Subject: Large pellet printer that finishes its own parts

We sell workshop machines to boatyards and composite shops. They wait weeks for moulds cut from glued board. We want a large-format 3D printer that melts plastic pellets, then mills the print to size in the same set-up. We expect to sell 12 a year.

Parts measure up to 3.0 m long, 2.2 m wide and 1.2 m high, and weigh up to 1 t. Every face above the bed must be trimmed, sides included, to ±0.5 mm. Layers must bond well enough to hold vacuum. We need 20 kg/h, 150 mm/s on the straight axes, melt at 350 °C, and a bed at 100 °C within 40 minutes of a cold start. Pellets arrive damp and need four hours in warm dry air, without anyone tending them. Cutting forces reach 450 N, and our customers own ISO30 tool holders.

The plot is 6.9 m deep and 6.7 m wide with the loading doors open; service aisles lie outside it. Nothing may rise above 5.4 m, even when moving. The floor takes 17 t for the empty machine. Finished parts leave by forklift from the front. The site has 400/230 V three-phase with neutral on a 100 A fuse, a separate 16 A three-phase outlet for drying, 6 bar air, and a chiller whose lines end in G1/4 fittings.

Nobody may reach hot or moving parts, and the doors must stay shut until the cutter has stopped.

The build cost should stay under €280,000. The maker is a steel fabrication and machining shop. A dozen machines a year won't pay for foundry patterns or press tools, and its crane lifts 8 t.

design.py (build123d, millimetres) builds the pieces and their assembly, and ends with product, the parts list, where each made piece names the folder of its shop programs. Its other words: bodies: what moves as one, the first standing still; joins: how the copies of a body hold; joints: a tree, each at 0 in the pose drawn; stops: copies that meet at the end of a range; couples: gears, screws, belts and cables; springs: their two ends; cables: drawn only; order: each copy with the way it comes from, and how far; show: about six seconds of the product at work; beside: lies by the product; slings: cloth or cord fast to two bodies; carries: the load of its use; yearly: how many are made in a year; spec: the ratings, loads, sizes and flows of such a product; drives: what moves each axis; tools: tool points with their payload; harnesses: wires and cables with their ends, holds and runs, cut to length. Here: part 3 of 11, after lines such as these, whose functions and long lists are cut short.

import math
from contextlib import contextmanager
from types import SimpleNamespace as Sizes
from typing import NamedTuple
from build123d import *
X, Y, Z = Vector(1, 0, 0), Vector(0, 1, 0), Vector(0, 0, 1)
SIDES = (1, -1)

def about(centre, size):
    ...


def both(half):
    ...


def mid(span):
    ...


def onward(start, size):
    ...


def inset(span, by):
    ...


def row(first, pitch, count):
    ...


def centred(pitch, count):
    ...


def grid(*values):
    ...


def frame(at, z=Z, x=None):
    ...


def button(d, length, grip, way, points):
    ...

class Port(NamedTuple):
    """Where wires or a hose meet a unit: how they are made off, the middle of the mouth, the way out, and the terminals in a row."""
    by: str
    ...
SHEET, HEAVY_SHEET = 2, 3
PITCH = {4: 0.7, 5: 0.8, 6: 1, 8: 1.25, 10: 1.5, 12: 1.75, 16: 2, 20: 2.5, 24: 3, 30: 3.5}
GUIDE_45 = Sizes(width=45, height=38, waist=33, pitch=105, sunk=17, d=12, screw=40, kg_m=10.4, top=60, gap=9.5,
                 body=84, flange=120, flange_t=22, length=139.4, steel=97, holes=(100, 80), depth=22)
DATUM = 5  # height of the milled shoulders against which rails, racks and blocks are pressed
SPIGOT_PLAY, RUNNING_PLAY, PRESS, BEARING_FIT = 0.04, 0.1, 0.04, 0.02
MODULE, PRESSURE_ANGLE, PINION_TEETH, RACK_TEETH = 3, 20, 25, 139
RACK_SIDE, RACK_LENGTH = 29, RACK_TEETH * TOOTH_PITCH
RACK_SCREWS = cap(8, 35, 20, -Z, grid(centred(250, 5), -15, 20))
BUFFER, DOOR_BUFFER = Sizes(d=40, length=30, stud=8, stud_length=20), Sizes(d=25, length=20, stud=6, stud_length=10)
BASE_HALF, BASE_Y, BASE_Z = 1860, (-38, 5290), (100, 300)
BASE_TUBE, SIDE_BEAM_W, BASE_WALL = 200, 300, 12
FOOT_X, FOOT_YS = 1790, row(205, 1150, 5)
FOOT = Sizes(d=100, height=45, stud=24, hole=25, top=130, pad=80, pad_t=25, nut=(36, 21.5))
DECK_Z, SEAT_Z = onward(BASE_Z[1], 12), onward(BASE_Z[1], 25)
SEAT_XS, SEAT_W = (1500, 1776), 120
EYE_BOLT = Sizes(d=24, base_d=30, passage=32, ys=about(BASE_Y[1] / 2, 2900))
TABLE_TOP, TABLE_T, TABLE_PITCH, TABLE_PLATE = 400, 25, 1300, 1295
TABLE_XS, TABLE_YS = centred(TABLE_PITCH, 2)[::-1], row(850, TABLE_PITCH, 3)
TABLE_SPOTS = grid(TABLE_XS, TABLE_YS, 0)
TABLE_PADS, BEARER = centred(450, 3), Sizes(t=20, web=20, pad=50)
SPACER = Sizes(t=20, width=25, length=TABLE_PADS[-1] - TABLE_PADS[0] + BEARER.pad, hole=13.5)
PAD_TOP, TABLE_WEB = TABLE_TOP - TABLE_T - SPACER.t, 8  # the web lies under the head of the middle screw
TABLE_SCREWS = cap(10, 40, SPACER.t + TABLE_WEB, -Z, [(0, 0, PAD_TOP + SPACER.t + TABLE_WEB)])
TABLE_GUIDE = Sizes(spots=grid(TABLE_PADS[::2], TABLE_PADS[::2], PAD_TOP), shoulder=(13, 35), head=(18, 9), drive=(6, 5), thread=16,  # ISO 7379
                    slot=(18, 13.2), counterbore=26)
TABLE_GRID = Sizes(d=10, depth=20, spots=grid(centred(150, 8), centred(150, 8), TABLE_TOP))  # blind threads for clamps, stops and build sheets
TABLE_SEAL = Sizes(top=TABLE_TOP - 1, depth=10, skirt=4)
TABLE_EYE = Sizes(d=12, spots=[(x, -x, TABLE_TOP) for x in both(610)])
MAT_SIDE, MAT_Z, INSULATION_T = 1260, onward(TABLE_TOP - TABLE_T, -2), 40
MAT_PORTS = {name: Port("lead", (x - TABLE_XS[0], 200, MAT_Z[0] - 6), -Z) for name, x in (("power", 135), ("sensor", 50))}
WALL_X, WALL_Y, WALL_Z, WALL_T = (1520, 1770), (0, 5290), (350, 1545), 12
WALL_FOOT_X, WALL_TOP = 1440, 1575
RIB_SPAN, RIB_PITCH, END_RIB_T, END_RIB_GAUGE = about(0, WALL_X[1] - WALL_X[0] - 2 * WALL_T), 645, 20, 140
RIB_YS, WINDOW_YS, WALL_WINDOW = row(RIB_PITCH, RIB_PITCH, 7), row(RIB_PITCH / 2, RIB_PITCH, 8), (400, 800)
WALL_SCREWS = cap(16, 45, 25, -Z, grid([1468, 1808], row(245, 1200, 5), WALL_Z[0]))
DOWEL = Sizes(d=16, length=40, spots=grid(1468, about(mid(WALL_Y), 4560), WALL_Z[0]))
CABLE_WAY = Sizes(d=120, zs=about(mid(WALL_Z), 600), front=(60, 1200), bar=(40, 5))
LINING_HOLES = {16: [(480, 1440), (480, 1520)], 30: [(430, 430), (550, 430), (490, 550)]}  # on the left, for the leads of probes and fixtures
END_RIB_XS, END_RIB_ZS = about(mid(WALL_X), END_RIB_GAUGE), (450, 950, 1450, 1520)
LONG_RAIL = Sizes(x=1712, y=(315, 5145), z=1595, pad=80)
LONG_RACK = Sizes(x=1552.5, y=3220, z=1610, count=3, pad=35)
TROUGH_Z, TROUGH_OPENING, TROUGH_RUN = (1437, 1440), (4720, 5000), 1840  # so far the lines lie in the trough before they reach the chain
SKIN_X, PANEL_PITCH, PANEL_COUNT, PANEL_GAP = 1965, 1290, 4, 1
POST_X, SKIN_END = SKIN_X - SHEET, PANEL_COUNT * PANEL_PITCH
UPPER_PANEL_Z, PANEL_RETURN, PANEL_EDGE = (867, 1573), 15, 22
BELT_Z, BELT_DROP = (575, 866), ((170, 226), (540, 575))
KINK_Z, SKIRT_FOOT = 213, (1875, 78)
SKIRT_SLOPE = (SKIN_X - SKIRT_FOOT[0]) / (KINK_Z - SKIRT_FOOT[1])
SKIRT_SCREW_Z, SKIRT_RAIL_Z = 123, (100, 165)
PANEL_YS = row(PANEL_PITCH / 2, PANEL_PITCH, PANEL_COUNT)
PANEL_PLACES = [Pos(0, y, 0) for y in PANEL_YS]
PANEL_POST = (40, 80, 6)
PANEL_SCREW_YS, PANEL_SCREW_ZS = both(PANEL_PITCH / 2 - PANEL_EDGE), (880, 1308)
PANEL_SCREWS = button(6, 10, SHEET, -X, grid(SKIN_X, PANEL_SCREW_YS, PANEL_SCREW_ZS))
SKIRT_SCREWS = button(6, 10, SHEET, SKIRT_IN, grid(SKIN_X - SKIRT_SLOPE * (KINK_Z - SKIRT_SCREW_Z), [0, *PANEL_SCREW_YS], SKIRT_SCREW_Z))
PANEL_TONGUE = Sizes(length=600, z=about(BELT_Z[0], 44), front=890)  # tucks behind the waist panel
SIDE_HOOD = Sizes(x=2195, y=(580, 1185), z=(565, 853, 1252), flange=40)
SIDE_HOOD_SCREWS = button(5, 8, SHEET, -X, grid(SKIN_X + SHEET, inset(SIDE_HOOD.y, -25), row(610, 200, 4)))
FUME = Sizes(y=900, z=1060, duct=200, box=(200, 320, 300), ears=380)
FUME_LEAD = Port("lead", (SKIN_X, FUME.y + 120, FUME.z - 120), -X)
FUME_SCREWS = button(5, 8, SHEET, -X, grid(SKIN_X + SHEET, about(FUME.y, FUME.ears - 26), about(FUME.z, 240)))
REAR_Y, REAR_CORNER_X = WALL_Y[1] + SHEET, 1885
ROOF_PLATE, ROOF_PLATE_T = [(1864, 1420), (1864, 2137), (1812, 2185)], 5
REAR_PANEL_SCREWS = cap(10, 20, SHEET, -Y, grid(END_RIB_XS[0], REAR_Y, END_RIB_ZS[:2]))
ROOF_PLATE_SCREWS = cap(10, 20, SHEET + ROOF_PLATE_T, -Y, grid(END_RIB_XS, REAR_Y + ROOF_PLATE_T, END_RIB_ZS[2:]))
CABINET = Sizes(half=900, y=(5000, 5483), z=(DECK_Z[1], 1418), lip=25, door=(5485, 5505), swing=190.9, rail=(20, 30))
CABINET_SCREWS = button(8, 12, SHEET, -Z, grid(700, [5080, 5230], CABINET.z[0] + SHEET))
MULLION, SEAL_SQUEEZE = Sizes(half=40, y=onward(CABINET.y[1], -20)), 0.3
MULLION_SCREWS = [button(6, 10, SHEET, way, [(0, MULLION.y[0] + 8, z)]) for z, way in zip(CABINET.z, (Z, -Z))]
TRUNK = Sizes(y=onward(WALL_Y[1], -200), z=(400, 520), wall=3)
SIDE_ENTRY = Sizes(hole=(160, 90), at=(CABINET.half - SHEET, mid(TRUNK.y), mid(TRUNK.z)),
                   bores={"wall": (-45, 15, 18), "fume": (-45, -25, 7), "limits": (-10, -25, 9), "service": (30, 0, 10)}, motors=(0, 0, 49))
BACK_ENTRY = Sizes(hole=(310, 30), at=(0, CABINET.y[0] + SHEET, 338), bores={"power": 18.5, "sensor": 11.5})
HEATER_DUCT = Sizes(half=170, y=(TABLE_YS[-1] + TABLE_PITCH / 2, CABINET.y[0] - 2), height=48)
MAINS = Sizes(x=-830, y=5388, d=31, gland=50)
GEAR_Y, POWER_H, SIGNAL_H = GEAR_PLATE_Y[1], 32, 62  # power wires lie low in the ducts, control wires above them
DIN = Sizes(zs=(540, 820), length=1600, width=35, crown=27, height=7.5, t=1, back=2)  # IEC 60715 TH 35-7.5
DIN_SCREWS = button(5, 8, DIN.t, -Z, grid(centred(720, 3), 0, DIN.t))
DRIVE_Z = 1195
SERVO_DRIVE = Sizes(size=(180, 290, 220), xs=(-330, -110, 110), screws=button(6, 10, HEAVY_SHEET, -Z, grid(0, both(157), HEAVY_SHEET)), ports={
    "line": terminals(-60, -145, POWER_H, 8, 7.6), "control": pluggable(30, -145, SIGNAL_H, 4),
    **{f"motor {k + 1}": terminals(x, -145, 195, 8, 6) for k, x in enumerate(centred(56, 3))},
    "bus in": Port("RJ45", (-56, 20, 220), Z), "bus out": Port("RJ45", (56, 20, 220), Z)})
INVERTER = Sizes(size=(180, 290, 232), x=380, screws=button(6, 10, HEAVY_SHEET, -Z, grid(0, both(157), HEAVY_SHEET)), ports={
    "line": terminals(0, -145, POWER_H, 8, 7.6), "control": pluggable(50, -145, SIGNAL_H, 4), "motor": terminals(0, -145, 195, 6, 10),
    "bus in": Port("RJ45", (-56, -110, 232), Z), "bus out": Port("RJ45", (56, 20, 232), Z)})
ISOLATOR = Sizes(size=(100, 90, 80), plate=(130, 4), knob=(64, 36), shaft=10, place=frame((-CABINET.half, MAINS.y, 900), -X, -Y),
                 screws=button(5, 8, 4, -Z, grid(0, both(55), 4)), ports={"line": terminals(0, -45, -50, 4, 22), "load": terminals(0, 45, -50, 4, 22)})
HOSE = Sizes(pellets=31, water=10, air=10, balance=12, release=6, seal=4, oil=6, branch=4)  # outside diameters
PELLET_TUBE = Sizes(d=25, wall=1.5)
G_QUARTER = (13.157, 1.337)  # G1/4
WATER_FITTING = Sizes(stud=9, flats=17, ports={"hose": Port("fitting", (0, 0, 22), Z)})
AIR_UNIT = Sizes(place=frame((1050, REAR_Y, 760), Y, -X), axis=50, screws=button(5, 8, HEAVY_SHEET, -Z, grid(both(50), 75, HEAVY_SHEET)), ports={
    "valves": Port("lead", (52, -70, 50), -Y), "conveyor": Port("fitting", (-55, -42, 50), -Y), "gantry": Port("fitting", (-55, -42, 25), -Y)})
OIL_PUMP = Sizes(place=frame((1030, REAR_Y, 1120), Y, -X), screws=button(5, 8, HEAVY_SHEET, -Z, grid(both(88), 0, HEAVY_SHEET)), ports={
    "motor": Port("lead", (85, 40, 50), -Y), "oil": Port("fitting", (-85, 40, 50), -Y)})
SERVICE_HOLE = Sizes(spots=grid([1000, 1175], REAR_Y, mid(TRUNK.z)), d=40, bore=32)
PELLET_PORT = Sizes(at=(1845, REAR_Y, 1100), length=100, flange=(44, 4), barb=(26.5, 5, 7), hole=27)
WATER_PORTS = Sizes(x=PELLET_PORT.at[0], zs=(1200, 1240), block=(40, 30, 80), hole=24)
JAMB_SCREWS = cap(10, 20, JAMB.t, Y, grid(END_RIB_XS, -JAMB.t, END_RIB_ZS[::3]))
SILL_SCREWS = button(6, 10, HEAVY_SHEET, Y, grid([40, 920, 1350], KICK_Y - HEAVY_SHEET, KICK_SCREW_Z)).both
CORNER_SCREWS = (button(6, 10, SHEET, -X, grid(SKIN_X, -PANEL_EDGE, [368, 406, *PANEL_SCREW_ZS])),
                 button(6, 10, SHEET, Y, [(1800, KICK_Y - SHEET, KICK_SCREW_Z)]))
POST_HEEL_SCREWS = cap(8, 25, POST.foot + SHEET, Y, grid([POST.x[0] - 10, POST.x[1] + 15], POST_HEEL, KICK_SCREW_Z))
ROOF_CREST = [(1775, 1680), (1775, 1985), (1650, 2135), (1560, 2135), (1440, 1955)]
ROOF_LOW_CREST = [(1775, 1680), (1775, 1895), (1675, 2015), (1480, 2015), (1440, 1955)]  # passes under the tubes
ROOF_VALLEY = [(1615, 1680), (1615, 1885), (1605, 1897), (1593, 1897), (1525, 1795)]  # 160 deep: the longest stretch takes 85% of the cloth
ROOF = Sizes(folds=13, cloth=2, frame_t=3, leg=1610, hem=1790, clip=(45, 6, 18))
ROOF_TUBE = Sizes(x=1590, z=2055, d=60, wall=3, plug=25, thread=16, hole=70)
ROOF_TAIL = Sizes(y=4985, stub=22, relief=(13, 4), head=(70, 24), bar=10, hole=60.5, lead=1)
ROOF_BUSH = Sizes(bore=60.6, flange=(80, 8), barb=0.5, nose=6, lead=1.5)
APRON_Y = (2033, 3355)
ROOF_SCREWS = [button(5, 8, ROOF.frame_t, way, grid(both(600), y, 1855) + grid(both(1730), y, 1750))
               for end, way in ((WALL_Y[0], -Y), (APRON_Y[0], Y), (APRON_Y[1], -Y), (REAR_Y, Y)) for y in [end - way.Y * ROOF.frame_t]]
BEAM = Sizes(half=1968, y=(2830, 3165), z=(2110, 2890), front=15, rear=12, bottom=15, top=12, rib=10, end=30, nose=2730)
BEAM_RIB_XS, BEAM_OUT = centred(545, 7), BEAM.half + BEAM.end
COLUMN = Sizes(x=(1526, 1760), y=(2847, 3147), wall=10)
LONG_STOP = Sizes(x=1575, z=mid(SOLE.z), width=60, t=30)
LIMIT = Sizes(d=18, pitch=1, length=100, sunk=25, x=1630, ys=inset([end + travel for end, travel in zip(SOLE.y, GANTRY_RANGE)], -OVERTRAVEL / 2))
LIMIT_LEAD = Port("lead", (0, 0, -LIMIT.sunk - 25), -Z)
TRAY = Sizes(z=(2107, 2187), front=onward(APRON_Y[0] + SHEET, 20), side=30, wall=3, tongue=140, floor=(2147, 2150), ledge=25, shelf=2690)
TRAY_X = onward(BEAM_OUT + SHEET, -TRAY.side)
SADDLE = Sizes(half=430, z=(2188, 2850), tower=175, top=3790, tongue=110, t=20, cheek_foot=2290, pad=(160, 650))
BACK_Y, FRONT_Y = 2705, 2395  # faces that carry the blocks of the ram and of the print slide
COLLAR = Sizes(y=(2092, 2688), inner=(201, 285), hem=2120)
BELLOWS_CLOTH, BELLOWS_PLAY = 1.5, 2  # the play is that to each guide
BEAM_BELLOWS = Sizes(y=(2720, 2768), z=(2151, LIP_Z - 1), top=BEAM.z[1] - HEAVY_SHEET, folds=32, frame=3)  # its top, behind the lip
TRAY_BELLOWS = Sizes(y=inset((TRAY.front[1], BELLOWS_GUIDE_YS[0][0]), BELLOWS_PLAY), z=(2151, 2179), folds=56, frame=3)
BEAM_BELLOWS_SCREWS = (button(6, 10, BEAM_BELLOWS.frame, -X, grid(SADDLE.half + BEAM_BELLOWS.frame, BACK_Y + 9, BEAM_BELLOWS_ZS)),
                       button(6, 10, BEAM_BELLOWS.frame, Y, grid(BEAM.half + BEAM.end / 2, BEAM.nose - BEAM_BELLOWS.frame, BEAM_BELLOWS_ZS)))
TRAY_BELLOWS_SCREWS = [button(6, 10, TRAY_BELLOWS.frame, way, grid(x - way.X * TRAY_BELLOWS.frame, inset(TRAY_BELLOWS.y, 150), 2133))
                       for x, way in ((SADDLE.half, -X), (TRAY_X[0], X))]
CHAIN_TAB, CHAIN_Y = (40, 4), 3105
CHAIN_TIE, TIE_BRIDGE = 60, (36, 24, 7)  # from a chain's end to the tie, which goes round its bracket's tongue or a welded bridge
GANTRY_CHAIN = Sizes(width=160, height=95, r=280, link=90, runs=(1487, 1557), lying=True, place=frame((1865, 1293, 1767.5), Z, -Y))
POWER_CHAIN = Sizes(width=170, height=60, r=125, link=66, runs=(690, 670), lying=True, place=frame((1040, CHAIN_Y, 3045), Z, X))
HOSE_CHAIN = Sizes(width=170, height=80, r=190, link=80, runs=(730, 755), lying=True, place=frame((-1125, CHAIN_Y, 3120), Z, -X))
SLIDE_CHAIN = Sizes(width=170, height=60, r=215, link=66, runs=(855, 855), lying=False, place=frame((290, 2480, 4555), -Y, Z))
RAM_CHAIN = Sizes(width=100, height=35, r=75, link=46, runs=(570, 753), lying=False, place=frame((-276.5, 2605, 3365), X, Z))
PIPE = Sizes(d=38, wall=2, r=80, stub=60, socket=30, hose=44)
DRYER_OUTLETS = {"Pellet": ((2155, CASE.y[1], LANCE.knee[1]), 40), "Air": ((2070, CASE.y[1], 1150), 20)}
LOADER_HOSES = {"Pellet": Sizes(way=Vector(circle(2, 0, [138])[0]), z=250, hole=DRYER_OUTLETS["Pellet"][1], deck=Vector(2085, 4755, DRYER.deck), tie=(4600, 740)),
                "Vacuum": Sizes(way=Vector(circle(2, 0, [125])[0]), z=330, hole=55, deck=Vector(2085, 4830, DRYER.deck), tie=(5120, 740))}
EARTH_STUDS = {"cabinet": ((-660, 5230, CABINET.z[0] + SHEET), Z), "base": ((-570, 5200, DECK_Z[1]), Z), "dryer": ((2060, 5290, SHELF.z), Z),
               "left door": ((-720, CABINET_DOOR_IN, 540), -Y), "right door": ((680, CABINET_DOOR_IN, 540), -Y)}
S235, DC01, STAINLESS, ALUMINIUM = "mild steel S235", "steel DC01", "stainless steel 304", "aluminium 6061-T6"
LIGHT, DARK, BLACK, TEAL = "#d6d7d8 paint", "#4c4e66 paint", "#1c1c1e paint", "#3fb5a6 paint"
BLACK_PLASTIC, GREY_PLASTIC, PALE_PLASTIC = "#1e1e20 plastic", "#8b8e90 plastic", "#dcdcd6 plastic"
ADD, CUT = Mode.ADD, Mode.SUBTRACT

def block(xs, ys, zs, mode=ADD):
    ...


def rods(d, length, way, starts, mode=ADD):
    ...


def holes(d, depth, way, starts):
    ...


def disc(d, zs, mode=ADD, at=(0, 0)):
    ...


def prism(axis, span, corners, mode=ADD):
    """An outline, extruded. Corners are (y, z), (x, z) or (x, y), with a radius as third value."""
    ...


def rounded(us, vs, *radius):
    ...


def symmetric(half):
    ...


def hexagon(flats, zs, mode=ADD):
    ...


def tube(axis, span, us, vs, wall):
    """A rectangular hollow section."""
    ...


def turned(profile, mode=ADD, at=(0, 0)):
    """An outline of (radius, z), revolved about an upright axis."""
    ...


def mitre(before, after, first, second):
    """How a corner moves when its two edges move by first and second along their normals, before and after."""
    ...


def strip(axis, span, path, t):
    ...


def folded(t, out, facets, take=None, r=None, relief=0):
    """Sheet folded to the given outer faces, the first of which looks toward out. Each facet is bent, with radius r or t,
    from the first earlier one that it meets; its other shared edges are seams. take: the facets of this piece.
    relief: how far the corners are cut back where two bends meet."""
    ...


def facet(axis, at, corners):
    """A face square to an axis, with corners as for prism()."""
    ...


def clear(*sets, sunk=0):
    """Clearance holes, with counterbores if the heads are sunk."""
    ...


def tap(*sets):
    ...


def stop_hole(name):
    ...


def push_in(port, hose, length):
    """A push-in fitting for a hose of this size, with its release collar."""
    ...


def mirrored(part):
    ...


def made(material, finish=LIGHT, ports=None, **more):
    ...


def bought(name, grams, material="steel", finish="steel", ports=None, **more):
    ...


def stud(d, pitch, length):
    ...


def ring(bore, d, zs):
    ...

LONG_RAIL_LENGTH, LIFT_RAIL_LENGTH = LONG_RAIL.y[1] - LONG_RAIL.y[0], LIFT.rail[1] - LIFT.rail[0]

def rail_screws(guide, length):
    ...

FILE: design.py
# ======================================================================================== Drag chains and bellows

def chain_screws(chain, moving):
    """The screws of a chain's fixed or moving end, in the chain's own frame."""
    way = Z if moving else -Z
    return button(6, 10, CHAIN_TAB[1], way, grid(-chain.runs[moving] - CHAIN_TAB[0] / 2 - 4, both(30), way.Z * (chain.r + chain.height / 2 - CHAIN_TAB[1])))


def chain_end(chain, moving):
    return chain_screws(chain, moving).at(chain.place)


def chain_band(chain, height, ys, mode=ADD):
    outer, inner, (fixed, moving) = chain.r + height / 2, chain.r - height / 2, chain.runs
    with BuildSketch(Plane.XZ.offset(-ys[1])) as side:
        with BuildLine():
            for r in (outer, inner):
                ThreePointArc((0, -r), (r, 0), (0, r))
            Polyline((0, outer), (-moving, outer), (-moving, inner), (0, inner))
            Polyline((0, -outer), (-fixed, -outer), (-fixed, -inner), (0, -inner))
        make_face()
    extrude(side.sketch, ys[1] - ys[0], dir=-Y, mode=mode)


def chain_links(chain):
    """A frame at each link: x along the chain, z toward the outside of the bend."""
    bend = math.pi * chain.r
    for run in row(chain.link / 2 - chain.runs[0], chain.link, int((sum(chain.runs) + bend) // chain.link)):
        on_bend = min(max(run, 0), bend)
        out = Vector(math.sin(on_bend / chain.r), 0, -math.cos(on_bend / chain.r))
        yield frame(out * chain.r + out.cross(Y) * (run - on_bend), out, out.cross(Y))


def drag_chain(chain, closed=True):
    """The links are drawn as one band with their pivots"""
    wall, inside = 0.07 * chain.height, about(0, chain.width - 0.3 * chain.height)
    links = list(chain_links(chain))
    with BuildPart() as part:
        chain_band(chain, chain.height, about(0, chain.width))
        chain_band(chain, chain.height - 2 * wall, inside, CUT)
        if not closed:  # windows between the cross bars
            with Locations(*links):
                Box(0.6 * chain.link, inside[1] - inside[0], 1.2 * chain.height, mode=CUT)
        for side in SIDES:
            holes(0.25 * chain.height, 0.5, Y * -side, [link.position + Y * side * chain.width / 2 for link in links])
        for moving, side in enumerate((-1, 1)):
            block(onward(-chain.runs[moving], -CHAIN_TAB[0]), about(0, chain.width), onward(side * (chain.r + chain.height / 2), -side * CHAIN_TAB[1]))
            clear(chain_screws(chain, moving))
        with Locations(chain.place.inverse() * chain_tie(chain, chain.lying)):
            Box(2 * (CHAIN_TIE - CHAIN_TAB[0] + 5), TIE_BRIDGE[1], TIE_BRIDGE[2], align=(Align.CENTER, Align.CENTER, Align.MIN))
            if chain is RAM_CHAIN:  # a cross bar for two bundles
                Box(TIE_BRIDGE[1], chain.width - 30, TIE_BRIDGE[2], align=(Align.CENTER, Align.CENTER, Align.MIN))
            Box(2 * (CHAIN_TIE - CHAIN_TAB[0]), chain.width, 2 * CHAIN_TAB[1], mode=CUT)
    return part.part


@bought("weld-on steel bridge for cable ties", 30, S235, LIGHT)
def make_tie_bridge():
    long, wide, high = TIE_BRIDGE
    with BuildPart() as bridge:
        prism(Y, about(0, wide), symmetric([(long / 2, 0), (long / 2, high, 4)]))
        block(both(5), about(0, wide), (0, high - 3), CUT)
    return bridge.part


def to_left(chain):
    return Pos(-2 * chain.place.position.X, 0, 0)


def chain_tie(chain, moving):
    """Where lines are tied at a chain's end: x toward the bend, z off the face."""
    side = 1 if moving else -1
    return chain.place * frame((-chain.runs[moving] - CHAIN_TIE, 0, side * (chain.r + chain.height / 2)), Z * -side, X)


def chain_of(chain, grams):
    return bought(f"drag chain, {chain.width} x {chain.height} outside, radius {chain.r}, with end brackets", grams, "PA6-GF30", BLACK_PLASTIC)


@chain_of(GANTRY_CHAIN, 17000)
def make_drag_chain_for_gantry():
    return drag_chain(GANTRY_CHAIN, closed=False)


@chain_of(POWER_CHAIN, 5200)
def make_drag_chain_for_saddle_cables():
    return drag_chain(POWER_CHAIN)


@chain_of(HOSE_CHAIN, 8800)
def make_drag_chain_for_saddle_hoses():
    return drag_chain(HOSE_CHAIN)


@chain_of(SLIDE_CHAIN, 6800)
def make_drag_chain_for_print_slide():
    return drag_chain(SLIDE_CHAIN)


@chain_of(RAM_CHAIN, 2200)
def make_drag_chain_for_ram():
    return drag_chain(RAM_CHAIN)


def roof_fold(half):
    """The cloth's section along a crest or a valley."""
    points = [Vector(p) for p in symmetric(half)]
    inward = [Z.cross(b - a).normalized() for a, b in zip(points, points[1:])]
    moves = [inward[0], *[mitre(a, b, 1, 1) for a, b in zip(inward, inward[1:])], inward[-1]]
    return symmetric(half) + [tuple(p + move * ROOF.cloth)[:2] for p, move in zip(points, moves)][::-1]


def roof_bellows(ys, hung):
    """One pleat in so many is hung on the tubes. A clip closes the hem of each."""
    first, last = inset(ys, ROOF.frame_t)
    folds, (wide, thick, high), (x, hem) = row(first, (last - first) / (2 * ROOF.folds), 2 * ROOF.folds + 1), ROOF.clip, ROOF_CREST[0]
    lines = [(ROOF_LOW_CREST if (k + 1) % (2 * hung) else ROOF_CREST) if k % 2 else ROOF_VALLEY for k in range(len(folds))]
    with BuildPart() as roof:
        loft([Face(Wire.make_polygon(facet(Y, y, roof_fold(line)))) for y, line in zip(folds, lines)], ruled=True)
        with Locations(*grid(both(x + thick - wide / 2), folds[1::2], hem + high)):
            Box(wide, thick, high)
        holes(ROOF_TUBE.d + 2, ys[1] - ys[0], Y, grid(both(ROOF_TUBE.x), ys[0], ROOF_TUBE.z))
        for end in ((ys[0], first), (last, ys[1])):
            prism(Y, end, symmetric([(ROOF.leg, ROOF.hem), (ROOF.leg, hem), *ROOF_CREST]))
            roof_tube_holes(end)
        clear(*ROOF_SCREWS)
    return roof.part


def pleats(xs, across, folds):
    """The zigzag of a flat bellows."""
    line = [(x, across[1] - BELLOWS_CLOTH if k % 2 else across[0]) for k, x in enumerate(row(xs[0], (xs[1] - xs[0]) / (2 * folds), 2 * folds + 1))]
    return line + [(x, v + BELLOWS_CLOTH) for x, v in reversed(line)]


def bellows_of(name, grams, finish):
    return bought(f"folding bellows of coated cloth with end frames, {name}", grams, "rubber coated fabric", finish, flexible=True)


@bellows_of("roof 3550 wide, 13 folds 160 deep, 90 to 4000 long", 26000, "#dededd plastic")
def make_folding_bellows_front_roof():
    return roof_bellows((WALL_Y[0], APRON_Y[0]), 1)


@bellows_of("roof 3550 wide, 13 folds 160 deep, 90 to 3950 long", 26000, "#dededd plastic")
def make_folding_bellows_rear_roof():
    return roof_bellows((APRON_Y[1], REAR_Y), 2)


@bellows_of("736 x 48, 32 folds with PVC stiffeners, 160 to 2850 long, right hand", 2700, "#0e0e0f plastic")
def make_folding_bellows_right_of_saddle():
    """Its foot runs between two guides on the shelf, and its stepped top between the lip and a third."""
    xs, zs, t = (SADDLE.half, BEAM.half), (BEAM_BELLOWS.z[0], BEAM_BELLOWS.top), BEAM_BELLOWS.frame
    tab_zs = (TRAY.z[1] + 1, BEAM_BELLOWS.z[1])
    with BuildPart() as bellows:
        prism(Z, zs, pleats(inset(xs, t), BEAM_BELLOWS.y, BEAM_BELLOWS.folds))
        for end in (onward(xs[0], t), onward(xs[1], -t)):
            block(end, BEAM_BELLOWS.y, zs)
        block(xs, (BACK_Y, BEAM.nose + HEAVY_SHEET + BELLOWS_PLAY), (BEAM_BELLOWS.z[1], zs[1]), CUT)
        block(onward(xs[0], t), (BACK_Y + 2, BEAM_BELLOWS.y[0]), tab_zs)
        block((xs[1], BEAM_OUT), onward(BEAM.nose, -t), tab_zs)
        clear(*BEAM_BELLOWS_SCREWS)
    return bellows.part


@bellows_of("736 x 48, 32 folds with PVC stiffeners, 160 to 2850 long, left hand", 2700, "#0e0e0f plastic")
def make_folding_bellows_left_of_saddle():
    return mirrored(make_folding_bellows_right_of_saddle())


@bellows_of("656 x 28, 56 folds with PVC stiffeners, 230 to 2850 long", 2300, "#0e0e0f plastic")
def make_folding_bellows_on_tray():
    xs = (SADDLE.half, TRAY_X[0])
    with BuildPart() as bellows:
        prism(Y, TRAY_BELLOWS.y, pleats(inset(xs, TRAY_BELLOWS.frame), TRAY_BELLOWS.z, TRAY_BELLOWS.folds))
        for end in (onward(xs[0], TRAY_BELLOWS.frame), onward(xs[1], -TRAY_BELLOWS.frame)):
            block(end, TRAY_BELLOWS.y, TRAY_BELLOWS.z)
            block(end, inset(TRAY_BELLOWS.y, 100), (COLLAR.hem, TRAY_BELLOWS.z[0]))
        clear(*TRAY_BELLOWS_SCREWS)
    return bellows.part


# ======================================================================================== Base and table

def foot_holes(spots):
    holes(FOOT.hole, BASE_WALL, Z, [(x, y, BASE_Z[0]) for x, y, _ in spots])


def skirt_x(z):
    return SKIN_X - SKIRT_SLOPE * (KINK_Z - z)


@made(S235, DARK)
def make_base_side_beam():
    with BuildPart() as beam:
        xs = onward(BASE_HALF, -SIDE_BEAM_W)
        tube(Y, inset(BASE_Y, BASE_TUBE), xs, BASE_Z, BASE_WALL)
        foot_holes(grid([FOOT_X, 2 * mid(xs) - FOOT_X], FOOT_YS, 0))  # one row takes the studs, the other vents and drains
        holes(EYE_BOLT.passage, BASE_WALL, -Z, grid([SEAT_XS[1], 2 * mid(xs) - SEAT_XS[1]], EYE_BOLT.ys, BASE_Z[1]))
    return beam.part


@made(S235, DARK)
def make_base_cross_beam():
    with BuildPart() as beam:
        tube(X, both(BASE_HALF - SIDE_BEAM_W), about(0, BASE_TUBE), BASE_Z, BASE_WALL)
    return beam.part


@made(S235, DARK)
def make_base_end_beam():
    """The front one takes the sill's screws; in the rear one the holes only vent the section."""
    with BuildPart() as beam:
        tube(X, both(BASE_HALF), onward(BASE_Y[0], BASE_TUBE), BASE_Z, BASE_WALL)
        tap(SILL_SCREWS, CORNER_SCREWS[1].both, POST_HEEL_SCREWS)
    return beam.part


@made(S235, DARK)
def make_deck_plate():
    with BuildPart() as deck:
        block((0, WALL_FOOT_X), WALL_Y, DECK_Z)
        tap(CABINET_SCREWS)
    return deck.part


@made(S235, DARK)
def make_wall_seat():
    with BuildPart() as seat:
        block(about(SEAT_XS[0], SEAT_W), WALL_Y, SEAT_Z)
        tap(WALL_SCREWS)
        holes(EYE_BOLT.base_d, SEAT_Z[1], Z, grid(SEAT_XS[0], EYE_BOLT.ys, 0))
        holes(DOWEL.d, WALL_Z[0], -Z, DOWEL.spots)
    return seat.part


@made(S235, DARK)
def make_foot_bar():
    """Carries the threads of one row of feet, and is the skid on which the base is rolled in."""
    with BuildPart() as bar:
        block(about(FOOT_X, FOOT.pad), inset((FOOT_YS[0], FOOT_YS[-1]), -FOOT.pad), onward(BASE_Z[0], -FOOT.pad_t))
        holes(FOOT.stud, FOOT.pad_t, -Z, grid(FOOT_X, FOOT_YS, BASE_Z[0]))
    return bar.part


@made(S235, DARK)
def make_skirt_rail():
    """Takes the screws of the lower panels"""
    low, high = SKIRT_RAIL_Z
    behind = SHEET * math.hypot(1, SKIRT_SLOPE)
    with BuildPart() as part:
        strip(Y, inset((0, SKIN_END), 8), [(BASE_HALF, high), (skirt_x(high) - behind, high), (skirt_x(low) - behind, low)], -HEAVY_SHEET)
        tap(SKIRT_SCREWS.at(*PANEL_PLACES))
    return part.part


PAD_YS = [y + dy for y in TABLE_YS for dy in TABLE_PADS]


def table_bearer(stock=0):
    block(about(0, BEARER.t), about(TABLE_YS[1], len(TABLE_YS) * TABLE_PITCH - 100), onward(DECK_Z[1], BEARER.web))
    for y in PAD_YS:
        block(about(0, BEARER.t), about(y, BEARER.pad), (DECK_Z[1], PAD_TOP + stock))


@made(S235, DARK)
def make_table_bearer():
    """Its pads are milled level, and carry the spacers."""
    with BuildPart() as bearer:
        table_bearer()
        holes(TABLE_SCREWS.d, 22, -Z, grid(0, PAD_YS, PAD_TOP))
    return bearer.part


@made("G10 laminate", "#9fae7a plastic")
def make_table_spacer():
    """The thermal break between a plate and its pads. Spacers and screws pass 3.5 W/K in all: 350 W at 120 C."""
    with BuildPart() as spacer:
        block(about(0, SPACER.width), about(0, SPACER.length), onward(PAD_TOP, SPACER.t))
        holes(SPACER.hole, SPACER.t, Z, grid(0, TABLE_PADS, PAD_TOP))
    return spacer.part


def table_slots():
    """They point at the plate's middle, from which it grows by 1.5 when it is hot."""
    long, wide = TABLE_GUIDE.slot
    for x, y, _ in TABLE_GUIDE.spots:
        plane = Plane((x, y, 0), x_dir=(x, y, 0), z_dir=Z)
        yield [(*tuple(plane.from_local_coords(corner))[:2], TABLE_GUIDE.shoulder[0] / 2) for corner in rounded(about(0, long), about(0, wide))]


@made("aluminium tooling plate", "aluminium")
def make_table_plate():
    zs = onward(TABLE_TOP, -TABLE_T)
    with BuildPart() as plate:
        block(about(0, TABLE_PLATE), about(0, TABLE_PLATE), zs)
        clear(TABLE_SCREWS, sunk=TABLE_T - TABLE_WEB)
        for slot in table_slots():
            prism(Z, zs, slot, CUT)
        holes(TABLE_GUIDE.counterbore, TABLE_T, Z, [Vector(at) + Z * TABLE_GUIDE.shoulder[1] for at in TABLE_GUIDE.spots])
        holes(TABLE_GRID.d, TABLE_GRID.depth, -Z, TABLE_GRID.spots)
        holes(TABLE_EYE.d, TABLE_GRID.depth, -Z, TABLE_EYE.spots)
    return plate.part

@bought("stainless socket shoulder screw M10, shoulder 13 x 35", 62, STAINLESS, "stainless steel", threads=stud(TABLE_SCREWS.d, PITCH[TABLE_SCREWS.d], TABLE_GUIDE.thread))
def make_table_shoulder_screw():
    """Is tightened on its shoulder, so that the plate slides under its head."""
    (d, length), (head, height), (wide, deep) = TABLE_GUIDE.shoulder, TABLE_GUIDE.head, TABLE_GUIDE.drive
    zs = onward(length + RUNNING_PLAY, height)
    with BuildPart() as screw:
        disc(TABLE_SCREWS.d, (-TABLE_GUIDE.thread, 0))
        disc(d, (0, zs[0]))
        disc(head, zs)
        hexagon(wide, onward(zs[1], -deep), CUT)
    return screw.part


@bought("hollow silicone joint profile 5 x 10 and silicone strip 87 x 4, cut to length and bonded", 5800, "silicone", "#8b8e90 rubber")
def make_table_seal():
    """Keeps chips from the heaters, in the joints and round the table's edge. The profile is drawn solid"""
    xs, ys = (inset((min(centres), max(centres)), -TABLE_PLATE / 2) for centres in (TABLE_XS, TABLE_YS))
    with BuildPart() as seal:
        block(inset(xs, -TABLE_SEAL.skirt), inset(ys, -TABLE_SEAL.skirt), (DECK_Z[1], TABLE_SEAL.top))
        block(xs, ys, (DECK_Z[1], TABLE_SEAL.top - TABLE_SEAL.depth), CUT)
        with Locations(*TABLE_SPOTS):
            Box(TABLE_PLATE, TABLE_PLATE, 2 * TABLE_TOP, mode=CUT)
        block(both(HEATER_DUCT.half), (ys[1], HEATER_DUCT.y[1]), onward(DECK_Z[1], HEATER_DUCT.height), CUT)
    return seal.part


def pad_windows(ys, zs, gap):
    with Locations(*grid(TABLE_PADS, [y + dy for y in ys for dy in TABLE_PADS], mid(zs))):
        Box(BEARER.t + 2 * gap, BEARER.pad + 2 * gap, zs[1] - zs[0], mode=CUT)


def spacer_slots(ys, gap):
    with Locations(*grid(TABLE_PADS, ys, PAD_TOP + SPACER.t / 2)):
        Box(SPACER.width + 2 * gap, SPACER.length + 2 * gap, SPACER.t, mode=CUT)


@bought("silicone heater mat 400 V 6000 W with thermocouple and thermal cut-out", 4200, "silicone", "#b5482a plastic", MAT_PORTS)
def make_table_heater():
    with BuildPart() as mat:
        block(about(0, MAT_SIDE), about(0, MAT_SIDE), MAT_Z)
        spacer_slots([0], 8)
        for x, y, z in (port.at for port in MAT_PORTS.values()):
            block(about(x, 40), about(y, 40), (z, MAT_Z[1]))
    return mat.part


@bought("mineral wool mat, 40 thick, cut from the roll", 27000, "mineral wool felt", "#c9b98a plastic")
def make_table_insulation():
    ys, zs = centred(TABLE_PITCH, len(TABLE_YS)), onward(DECK_Z[1] + BEARER.web, INSULATION_T)
    with BuildPart() as mat:
        block(about(0, TABLE_PLATE), both(ys[-1] + TABLE_PLATE / 2), zs)
        pad_windows(ys, zs, 1)
        spacer_slots(ys, 1)
        for x, y, _ in (port.at for port in MAT_PORTS.values()):
            with Locations(*grid(x, [y + dy for dy in ys], mid(zs))):
                Box(50, 160, INSULATION_T, mode=CUT)
    return mat.part


@made(DC01, DARK)
def make_heater_duct():
    """Covers the heaters' cables between the table and the cabinet."""
    deck = DECK_Z[1]
    with BuildPart() as duct:
        strip(Y, HEATER_DUCT.y, symmetric([(HEATER_DUCT.half, deck), (HEATER_DUCT.half, deck + HEATER_DUCT.height)]), HEAVY_SHEET)
    return duct.part


# ======================================================================================== Walls

WALL_FOOT = [(WALL_FOOT_X, WALL_Y[0]), (POST_X, WALL_Y[0]), (POST_X, SKIN_END - 4), (REAR_CORNER_X - 5, WALL_Y[1]), (WALL_FOOT_X, WALL_Y[1])]
LONG_RAIL_PLACES = [Pos(side * LONG_RAIL.x, mid(LONG_RAIL.y), LONG_RAIL.z) for side in SIDES]
LONG_RAIL_SCREWS = rail_screws(GUIDE_45, LONG_RAIL_LENGTH).at(*LONG_RAIL_PLACES)
LONG_RACK_LINES = [frame((side * LONG_RACK.x, LONG_RACK.y, LONG_RACK.z), Z, Y * -side) for side in SIDES]


def rack_places(line, count):
    return [line * Pos(x, 0, 0) for x in centred(RACK_LENGTH, count)]


@made(S235)
def make_wall_foot():
    with BuildPart() as foot:
        prism(Z, (SEAT_Z[1], WALL_Z[0]), WALL_FOOT)
        clear(WALL_SCREWS)
        holes(DOWEL.d, WALL_Z[0], -Z, DOWEL.spots)
    return foot.part


def wall_lining(xs):
    block(xs, WALL_Y, WALL_Z)
    prism(X, xs, rounded((TRUNK.y[0] + 5, TRUNK.y[1] - 25), inset(TRUNK.z, 5), 12), CUT)


@made(S235)
def make_left_wall_lining():
    with BuildPart() as plate:
        wall_lining(onward(-WALL_X[0], -WALL_T))
        for d, spots in LINING_HOLES.items():
            holes(d, WALL_T, -X, facet(X, -WALL_X[0], spots))
    return plate.part


@made(S235)
def make_right_wall_lining():
    with BuildPart() as plate:
        wall_lining(onward(WALL_X[0], WALL_T))
        holes(FUME.duct - 10, WALL_T, X, [(WALL_X[0], FUME.y, FUME.z)])
    return plate.part


@made(S235)
def make_wall_outer_plate():
    with BuildPart() as plate:
        xs = onward(WALL_X[1], -WALL_T)
        block(xs, WALL_Y, WALL_Z)
        for y in WINDOW_YS:  # windows for the torch and for slings
            prism(X, xs, rounded(about(y, WALL_WINDOW[0]), about(mid(WALL_Z), WALL_WINDOW[1]), 80), CUT)
    return plate.part


@made(S235)
def make_wall_rib():
    with BuildPart() as rib:
        block(RIB_SPAN, about(0, WALL_T), WALL_Z)
        for z in CABLE_WAY.zs:
            prism(Y, about(0, WALL_T), rounded(about(0, CABLE_WAY.d), about(z, CABLE_WAY.d), 40), CUT)
        prism(Y, about(0, WALL_T), rounded(both(30), about(WALL_Z[1], 200), 20), CUT)  # clears a limit sensor's lead
    return rib.part


@made(S235)
def make_cable_bar():
    """Lies in the ribs' openings; the cables are tied to it."""
    wide, t = CABLE_WAY.bar
    with BuildPart() as bar:
        block(about(0, wide), inset((WINDOW_YS[0], WINDOW_YS[-1]), -30), (0, t))
    return bar.part


@made(S235)
def make_wall_end_rib():
    with BuildPart() as rib:
        block(RIB_SPAN, about(0, END_RIB_T), WALL_Z)
        holes(JAMB_SCREWS.d, END_RIB_T, Y, grid(about(0, END_RIB_GAUGE), -END_RIB_T / 2, END_RIB_ZS))
        holes(CABLE_WAY.front[0], END_RIB_T, Y, [(0, -END_RIB_T / 2, CABLE_WAY.front[1])])
    return rib.part


@made(S235)
def make_wall_top():
    with BuildPart() as top:
        block((WALL_X[0], WALL_X[1] + 5), WALL_Y, (WALL_Z[1], WALL_TOP))
        holes(EYE_BOLT.d, WALL_TOP, Z, grid(mid(WALL_X), EYE_BOLT.ys, 0))
        holes(LIMIT.d, WALL_TOP, Z, grid(LIMIT.x, LIMIT.ys, 0))
    return top.part


@bought("inductive sensor M18 x 1, 100 long, range 8, break contact, 24 V, with lead and locknut", 110, "brass", "nickel", {"lead": LIMIT_LEAD},
        threads=stud(LIMIT.d, LIMIT.pitch, LIMIT.sunk))
def make_limit_sensor():
    """Looks up at the gantry's sole, which reaches it half way to the buffer"""
    with BuildPart() as sensor:
        turned([(0, -LIMIT.sunk), (LIMIT.d / 2, -LIMIT.sunk), (LIMIT.d / 2, LIMIT.length - LIMIT.sunk, 1), (0, LIMIT.length - LIMIT.sunk)])
        hexagon(24, (0, 4))
        disc(8, (LIMIT_LEAD.at[2], 0))
    return sensor.part


@made(S235)
def make_long_rail_pad():
    with BuildPart() as pad:
        block(about(LONG_RAIL.x, LONG_RAIL.pad), LONG_RAIL.y, (WALL_TOP, LONG_RAIL.z + DATUM))
        block(onward(LONG_RAIL.x - GUIDE_45.width / 2, LONG_RAIL.pad), LONG_RAIL.y, onward(LONG_RAIL.z, DATUM), CUT)
        tap(LONG_RAIL_SCREWS)
    return pad.part


@made(S235)
def make_long_rack_pad():
    screws = RACK_SCREWS.at(*rack_places(LONG_RACK_LINES[0], LONG_RACK.count))
    with BuildPart() as pad:
        block(about(screws.seats[0][0].X, LONG_RACK.pad), about(LONG_RACK.y, round(LONG_RACK.count * RACK_LENGTH)), (WALL_TOP, LONG_RACK.z + DATUM))
        block(onward(LONG_RACK.x + MODULE - RACK_SIDE, LONG_RACK.pad), WALL_Y, onward(LONG_RACK.z, DATUM), CUT)
        tap(screws)
    return pad.part


@made(S235)
def make_gantry_stop():
    """The buffer's seat is the origin"""
    with BuildPart() as stop:
        block(about(0, LONG_STOP.width), (-LONG_STOP.t, 0), (WALL_TOP - LONG_STOP.z, LONG_STOP.width / 2))
        holes(BUFFER.stud, LONG_STOP.t, -Y, [(0, 0, 0)])
    return stop.part


@made(S235)
def make_panel_post():
    with BuildPart() as post:
        tube(Z, (WALL_Z[0], TROUGH_Z[0]), onward(POST_X, -PANEL_POST[0]), about(0, PANEL_POST[1]), PANEL_POST[2])
        holes(PANEL_SCREWS.d, PANEL_POST[2], -X, grid(POST_X, both(PANEL_EDGE), PANEL_SCREW_ZS))
    return post.part


@made(S235)
def make_chain_trough():
    with BuildPart() as floor:
        block((WALL_X[1], POST_X), (WALL_Y[0], SKIN_END - 4), TROUGH_Z)
        prism(Z, TROUGH_Z, rounded(inset((WALL_X[1], POST_X), 25), TROUGH_OPENING, 30), CUT)  # cables and hoses come up here
        tap(chain_end(GANTRY_CHAIN, False))
    return floor.part


@made(S235)
def make_fume_duct():
    with BuildPart() as duct:
        start = WALL_X[0] + WALL_T
        rods(FUME.duct, POST_X - start, X, [(start, FUME.y, FUME.z)])
        holes(FUME.duct - 2 * HEAVY_SHEET, POST_X - start, X, [(start, FUME.y, FUME.z)])
    return duct.part


# ======================================================================================== Side and rear skin

PANEL_SPAN = about(0, PANEL_PITCH - PANEL_GAP)


@made(DC01)
def make_upper_panel():
    with BuildPart() as panel:
        strip(Y, PANEL_SPAN, [(SKIN_X, UPPER_PANEL_Z[0]), (SKIN_X, UPPER_PANEL_Z[1]), (SKIN_X - PANEL_RETURN, UPPER_PANEL_Z[1])], SHEET)
        clear(PANEL_SCREWS)
    return panel.part


@made(DC01)
def make_fan_panel():
    """The upper panel under the side hood."""
    back, y = PANEL_PLACES[0].inverse(), FUME.y - PANEL_YS[0]
    with BuildPart() as panel:
        add(make_upper_panel())
        holes(FUME.duct - 10, SHEET, X, [(POST_X, y, FUME.z)])
        holes(20, SHEET, -X, [(back * Pos(FUME_LEAD.at)).position])
        for side in SIDES:  # the cleaned air returns behind the panels
            prism(X, (POST_X, SKIN_X), rounded(about(y + side * (FUME.ears / 2 + 45), 60), about(FUME.z, FUME.box[2]), 10), CUT)
        tap(SIDE_HOOD_SCREWS.at(back), FUME_SCREWS.at(back))
    return panel.part


@made(DC01)
def make_lower_panel():
    with BuildPart() as panel:
        strip(Y, PANEL_SPAN, [SKIRT_FOOT, (SKIN_X, KINK_Z), (SKIN_X, BELT_Z[0] - PANEL_GAP)], SHEET)
        clear(SKIRT_SCREWS)
    return panel.part


@made(DC01)
def make_panel_tongue():
    with BuildPart() as tongue:
        prism(X, onward(POST_X, -SHEET), rounded(about(0, PANEL_TONGUE.length), PANEL_TONGUE.z, 8))
    return tongue.part


BELT_OUTLINE = [(0, BELT_DROP[0][1]), *BELT_DROP, (SKIN_END - PANEL_GAP / 2, BELT_Z[0]), (SKIN_END - PANEL_GAP / 2, BELT_Z[1]), (0, BELT_Z[1])]


@made(DC01)
def make_right_front_lower_panel():
    with BuildPart() as panel:
        add(make_lower_panel())
        prism(X, (POST_X, SKIN_X), [(y - PANEL_YS[0], z - PANEL_GAP) for y, z in BELT_OUTLINE], CUT)
    return panel.part


@made(DC01)
def make_left_front_lower_panel():
    return mirrored(make_right_front_lower_panel())


@made(DC01, DARK)
def make_waist_panel():
    """The same on both sides; the right one takes the side hood's lower screws."""
    with BuildPart() as panel:
        prism(X, (POST_X, SKIN_X), BELT_OUTLINE)
        tap(SIDE_HOOD_SCREWS)
    return panel.part


@made(DC01)
def make_side_hood():
    back, (front, rear), (foot, knee, top) = SKIN_X + SHEET, SIDE_HOOD.y, SIDE_HOOD.z
    cheek = [(back, foot), (SIDE_HOOD.x, knee), (SIDE_HOOD.x, top), (back, top)]
    with BuildPart() as hood:
        folded(SHEET, X, [facet(X, SIDE_HOOD.x, rounded(SIDE_HOOD.y, (knee, top))),
                          facet(Z, top, rounded((SKIN_X, SIDE_HOOD.x), SIDE_HOOD.y)),
                          facet(Y, front, cheek[:2]) + facet(Y, rear, cheek[1::-1]),
                          facet(Y, front, cheek), facet(Y, rear, cheek),
                          facet(X, back, rounded(onward(front, -SIDE_HOOD.flange), (foot, top))),
                          facet(X, back, rounded(onward(rear, SIDE_HOOD.flange), (foot, top)))])
        clear(SIDE_HOOD_SCREWS)
    return hood.part


@bought("filter fan unit 230 V 120 W with carbon cassette", 6500, finish="zinc steel", ports={"lead": FUME_LEAD})
def make_fume_filter_fan():
    deep, wide, high = FUME.box
    xs, ys, zs = onward(SKIN_X, deep), about(FUME.y, wide), about(FUME.z, high)
    with BuildPart() as fan:
        block(xs, ys, zs)
        block(onward(SKIN_X, SHEET), about(FUME.y, FUME.ears), zs)
        block(inset(xs, SHEET), inset(ys, SHEET), inset(zs, SHEET), CUT)
        holes(FUME.duct - 10, SHEET, X, [(SKIN_X, FUME.y, FUME.z)])
        for z in centred(30, 8):  # outlet louvres
            block(inset(xs, 40), ys, about(FUME.z + z, 10), CUT)
        clear(FUME_SCREWS)
    return fan.part


def rear_panel():
    with BuildPart() as panel:
        strip(Z, (KINK_Z, UPPER_PANEL_Z[1]), [(CABINET.half + 2, REAR_Y), (REAR_CORNER_X, REAR_Y), (SKIN_X, SKIN_END + PANEL_GAP)], -SHEET)
        clear(REAR_PANEL_SCREWS, ROOF_PLATE_SCREWS)
    return panel.part


@made(DC01)
def make_right_rear_panel():
    with BuildPart() as panel:
        add(rear_panel())
        holes(SERVICE_HOLE.d, SHEET, -Y, SERVICE_HOLE.spots)
        holes(PELLET_PORT.hole, SHEET, -Y, [PELLET_PORT.at])
        holes(WATER_PORTS.hole, SHEET, -Y, grid(WATER_PORTS.x, REAR_Y, WATER_PORTS.zs))
        tap(AIR_UNIT.screws.at(AIR_UNIT.place), OIL_PUMP.screws.at(OIL_PUMP.place))
    return panel.part


@made(DC01)
def make_left_rear_panel():
    return mirrored(rear_panel())


@made(STAINLESS, "stainless steel")
def make_water_port_block():
    """Flow and return of the chiller, which stands apart."""
    wide, thick, high = WATER_PORTS.block
    with BuildPart() as part:
        block(about(WATER_PORTS.x, wide), onward(REAR_Y, thick), about(mid(WATER_PORTS.zs), high))
        holes(G_QUARTER[0], thick, Y, grid(WATER_PORTS.x, REAR_Y, WATER_PORTS.zs))
    return part.part


@bought("push-in fitting G1/4 for hose 10, with EPDM sealing ring", 22, "brass", "nickel", WATER_FITTING.ports, threads=stud(*G_QUARTER, WATER_FITTING.stud))
def make_water_fitting():
    port = WATER_FITTING.ports["hose"]
    with BuildPart() as fitting:
        disc(G_QUARTER[0], (-WATER_FITTING.stud, 0))
        hexagon(WATER_FITTING.flats, (0, 8))
        push_in(port, HOSE.water, port.at[2])
        disc(HOSE.water - 2.5, (-WATER_FITTING.stud, port.at[2]), CUT)
    return fitting.part


@made(STAINLESS, "stainless steel", {name: Port("fitting", way * PELLET_PORT.length / 2, way) for name, way in (("in", Z), ("out", -Z))})
def make_pellet_port():
    """A bulkhead spigot with a barb for a pellet hose of bore 25 at each end."""
    (flange, thick), (barb, lead, length), r, end = PELLET_PORT.flange, PELLET_PORT.barb, PELLET_TUBE.d / 2, PELLET_PORT.length / 2
    tail = [(r, end - length), (barb / 2, end - length), (barb / 2, end - lead), (r - 0.5, end), (r - PELLET_TUBE.wall, end)]
    with BuildPart() as port:
        turned([*[(u, -z) for u, z in reversed(tail)], (r, 0), (flange / 2, 0), (flange / 2, thick), (r, thick), *tail])
    return port.part


@bought("air service unit G1/2, 6 bar: lockable dump valve, filter regulator with gauge, pressure switch and two 24 V 3 W valves", 1900, "aluminium", "aluminium", AIR_UNIT.ports)
def make_air_unit():
    axis = AIR_UNIT.axis
    with BuildPart() as unit:
        prism(Z, (0, AIR_UNIT.screws.grip), rounded(both(62), (-20, 87), 5))
        block(both(35), both(20), (0, axis))
        for x in centred(52, 3):
            prism(Y, both(30), rounded(about(x, 50), about(axis, 70), 6))
        rods(34, 164, X, [(-82, 0, axis)])
        holes(20.955, 14, -X, [(82, 0, axis)])  # inlet G1/2
        with Locations(frame((0, 0, axis), Y)):
            for d, ys in ((40, (30, 95)), (46, (-140, -30)), (12, (-155, -140))):  # knob, bowl and drain
                rods(d, ys[1] - ys[0], Z, [(0, 0, ys[0])])
        rods(40, 22, Z, [(0, 0, axis + 35)])  # gauge
        rods(30, 25, Y, [(52, 30, axis)])  # the dump valve's knob
        block(about(52, 30), (-70, -30), about(axis, 30))
        rods(14, 12, Y, [port.at for port in AIR_UNIT.ports.values() if port.by == "fitting"])
        clear(AIR_UNIT.screws)
    return unit.part


@bought("timed oil pump, 2 litres, 24 V 25 W, with level switch", 2500, "PA6", PALE_PLASTIC, OIL_PUMP.ports)
def make_oil_pump():
    with BuildPart() as pump:
        prism(Z, (0, OIL_PUMP.screws.grip), rounded(both(98), both(15), 5))
        prism(Y, (-140, -10), rounded(both(72), (4, 106), 15))  # tank
        prism(Y, (-10, 10), rounded(both(76), (0, 110), 15))
        prism(Y, (10, 105), rounded(both(74), (4, 72), 8))
        for x, y, z in (port.at for port in OIL_PUMP.ports.values()):
            block(about(x, 24), onward(y, 25), about(z, 24))
        rods(32, 20, Y, [(40, 10, 91)])  # filler cap
        block((-60, 10), (50, 90), (71, 72), CUT)  # timer
        clear(OIL_PUMP.screws)
    return pump.part


def grommet(hole, bore, grip):
    """Its tapered inner lip is squeezed through the hole."""
    r = hole / 2
    lip = min(1.15 * r, r + 2)
    with BuildPart() as part:
        turned([(bore / 2, -grip - 3), (r, -grip - 3), (lip, -grip - 1), (lip, -grip), (r, -grip), (r, 0), (r + 3, 0), (r + 3, 2), (bore / 2, 2)])
    return part.part


@bought("rubber grommet for a 40 mm hole, 5 mm panel", 9, "rubber", "black rubber")
def make_service_grommet():
    return grommet(SERVICE_HOLE.d, SERVICE_HOLE.bore, SHEET + TRUNK.wall)


@bought("rubber grommet for a 40 mm hole, 2 mm panel, bore 31", 7, "rubber", "black rubber")
def make_pellet_hose_grommet():
    return grommet(DRYER_OUTLETS["Pellet"][1], HOSE.pellets, SHEET)


@bought("rubber grommet for a 20 mm hole, 2 mm panel, bore 10", 3, "rubber", "black rubber")
def make_air_hose_grommet():
    return grommet(DRYER_OUTLETS["Air"][1], HOSE.air, SHEET)


@bought("rubber grommet for a 55 mm hole, 2 mm panel, bore 44", 13, "rubber", "black rubber")
def make_vacuum_hose_grommet():
    return grommet(LOADER_HOSES["Vacuum"].hole, PIPE.hose, SHEET)


@made(S235)
def make_roof_end_plate():
    with BuildPart() as plate:
        prism(Y, onward(REAR_Y, ROOF_PLATE_T), symmetric(ROOF_PLATE))
        holes(ROOF_TAIL.hole, ROOF_PLATE_T, Y, grid(both(ROOF_TUBE.x), REAR_Y, ROOF_TUBE.z))
        clear(ROOF_PLATE_SCREWS.both)
        tap(ROOF_SCREWS[3])
    return plate.part


@made(STAINLESS, "stainless steel")
def make_roof_tube():
    return ring(ROOF_TUBE.d - 2 * ROOF_TUBE.wall, ROOF_TUBE.d, inset((WALL_Y[0], ROOF_TAIL.y), ROOF_TUBE.plug))


@made(STAINLESS, "stainless steel")
def make_roof_tube_end():
    return ring(ROOF_TUBE.thread, ROOF_TUBE.d, (0, ROOF_TUBE.plug))


ROOF_TAIL_HEAD = onward(REAR_Y + ROOF_PLATE_T - ROOF_TAIL.y, ROOF_TAIL.head[1])


def roof_tail_profile():
    stub, r, head, lead = ROOF_TUBE.thread / 2, ROOF_TUBE.d / 2, ROOF_TAIL.head[0] / 2, ROOF_TAIL.lead
    return [(stub - lead, -ROOF_TAIL.stub), (stub, lead - ROOF_TAIL.stub), (stub, 0), (r - lead, 0), (r, lead), (r, ROOF_TAIL_HEAD[0]), (head, ROOF_TAIL_HEAD[0])]


@made(STAINLESS, "stainless steel")
def make_roof_tube_tail():
    """Screws into the tube through the end plate. With the gantry at the rear, it is drawn back to let the gantry's drive be lifted out."""
    with BuildPart() as tail:
        turned([(0, -ROOF_TAIL.stub), *roof_tail_profile(), (ROOF_TAIL.head[0] / 2, ROOF_TAIL_HEAD[1]), (0, ROOF_TAIL_HEAD[1])])
        turned(rounded((ROOF_TAIL.relief[0] / 2, ROOF_TUBE.thread), (-ROOF_TAIL.relief[1], 0)), CUT)
        holes(ROOF_TAIL.bar, ROOF_TAIL.head[0], X, [(-ROOF_TAIL.head[0] / 2, 0, mid(ROOF_TAIL_HEAD))])
    return tail.part


def roof_bush_profiles():
    """Outside and inside, from the nose to the flange."""
    barb, bore, lead, (flange, t), nose = ROOF_TUBE.hole / 2 + ROOF_BUSH.barb, ROOF_BUSH.bore / 2, ROOF_BUSH.lead, ROOF_BUSH.flange, COLUMN.wall + ROOF_BUSH.nose
    return ([(barb - lead, nose), (barb, COLUMN.wall + 1), (barb, 0), (flange / 2, 0), (flange / 2, -t)],
            [(bore + lead, nose), (bore, nose - lead), (bore, lead - t), (bore + lead, -t)])


@made("acetal (POM)", BLACK_PLASTIC)
def make_roof_tube_bush():
    """Snaps into the gantry's column, and carries the tube with up to 600 N."""
    outside, inside = roof_bush_profiles()
    with BuildPart() as bush:
        turned(outside + inside[::-1])
        turned(rounded(((ROOF_TUBE.hole - RUNNING_PLAY) / 2, ROOF_TUBE.hole), (0, COLUMN.wall + RUNNING_PLAY)), CUT)
    return bush.part


# ======================================================================================== Control cabinet

def on_plate(xs, z):
    return [frame(spot, Y, -X) for spot in grid(xs, GEAR_Y, z)]


GEAR_SCREWS = (DIN_SCREWS.at(*on_plate(0, DIN.zs)), SERVO_DRIVE.screws.at(*on_plate(SERVO_DRIVE.xs, DRIVE_Z)), INVERTER.screws.at(*on_plate(INVERTER.x, DRIVE_Z)))


@made(DC01)
def make_cabinet_shell():
    (back, front), (floor, top) = CABINET.y, CABINET.z
    with BuildPart() as shell:
        strip(X, both(CABINET.half - SHEET), [(front, top - CABINET.lip), (front, top), (back, top), (back, floor), (front, floor), (front, floor + CABINET.lip)], SHEET)
        block(both(MULLION.half + 0.2), onward(front, -2 * SHEET - 1), CABINET.z, CUT)
        clear(CABINET_SCREWS.both, *MULLION_SCREWS)
        block(about(0, BACK_ENTRY.hole[0]), onward(back, SHEET), about(BACK_ENTRY.at[2], BACK_ENTRY.hole[1]), CUT)
        holes(MAINS.gland + 0.2, SHEET, Z, [(MAINS.x, MAINS.y, floor)])
        holes(50, SHEET, Z, [EARTH_STUDS["base"][0]])
    return shell.part


def cabinet_side(side):
    x, (wide, high), (_, y, z) = side * CABINET.half, SIDE_ENTRY.hole, SIDE_ENTRY.at
    folded(SHEET, X * side, [facet(X, x, rounded(CABINET.y, CABINET.z)), facet(Y, CABINET.y[1], rounded(onward(x, -side * CABINET.lip), inset(CABINET.z, CABINET.lip)))])
    block(onward(x, -side * SHEET), about(y, wide), about(z, high), CUT)


@made(DC01)
def make_right_cabinet_side():
    with BuildPart() as side:
        cabinet_side(1)
        stop_hole("rear")
    return side.part


@made(DC01)
def make_left_cabinet_side():
    with BuildPart() as side:
        cabinet_side(-1)
        with Locations(ISOLATOR.place):
            Box(ISOLATOR.size[0] + 2, ISOLATOR.size[1] + 2, 2 * SHEET, mode=CUT)
        tap(ISOLATOR.screws.at(ISOLATOR.place))
    return side.part


@made(ALUMINIUM, "aluminium")
def make_cabinet_mullion():
    """The doors' seals and the locks' cams bear on it."""
    with BuildPart() as bar:
        block(both(MULLION.half), MULLION.y, inset(CABINET.z, SHEET))
        tap(*MULLION_SCREWS)
    return bar.part


@made(S235)
def make_cable_trunk():
    """Leads from the cabinet into a wall."""
    with BuildPart() as trunk:
        tube(X, (CABINET.half, WALL_X[0] - 1), TRUNK.y, TRUNK.z, TRUNK.wall)
        holes(SERVICE_HOLE.d, SHEET + TRUNK.wall, -Y, SERVICE_HOLE.spots)
    return trunk.part
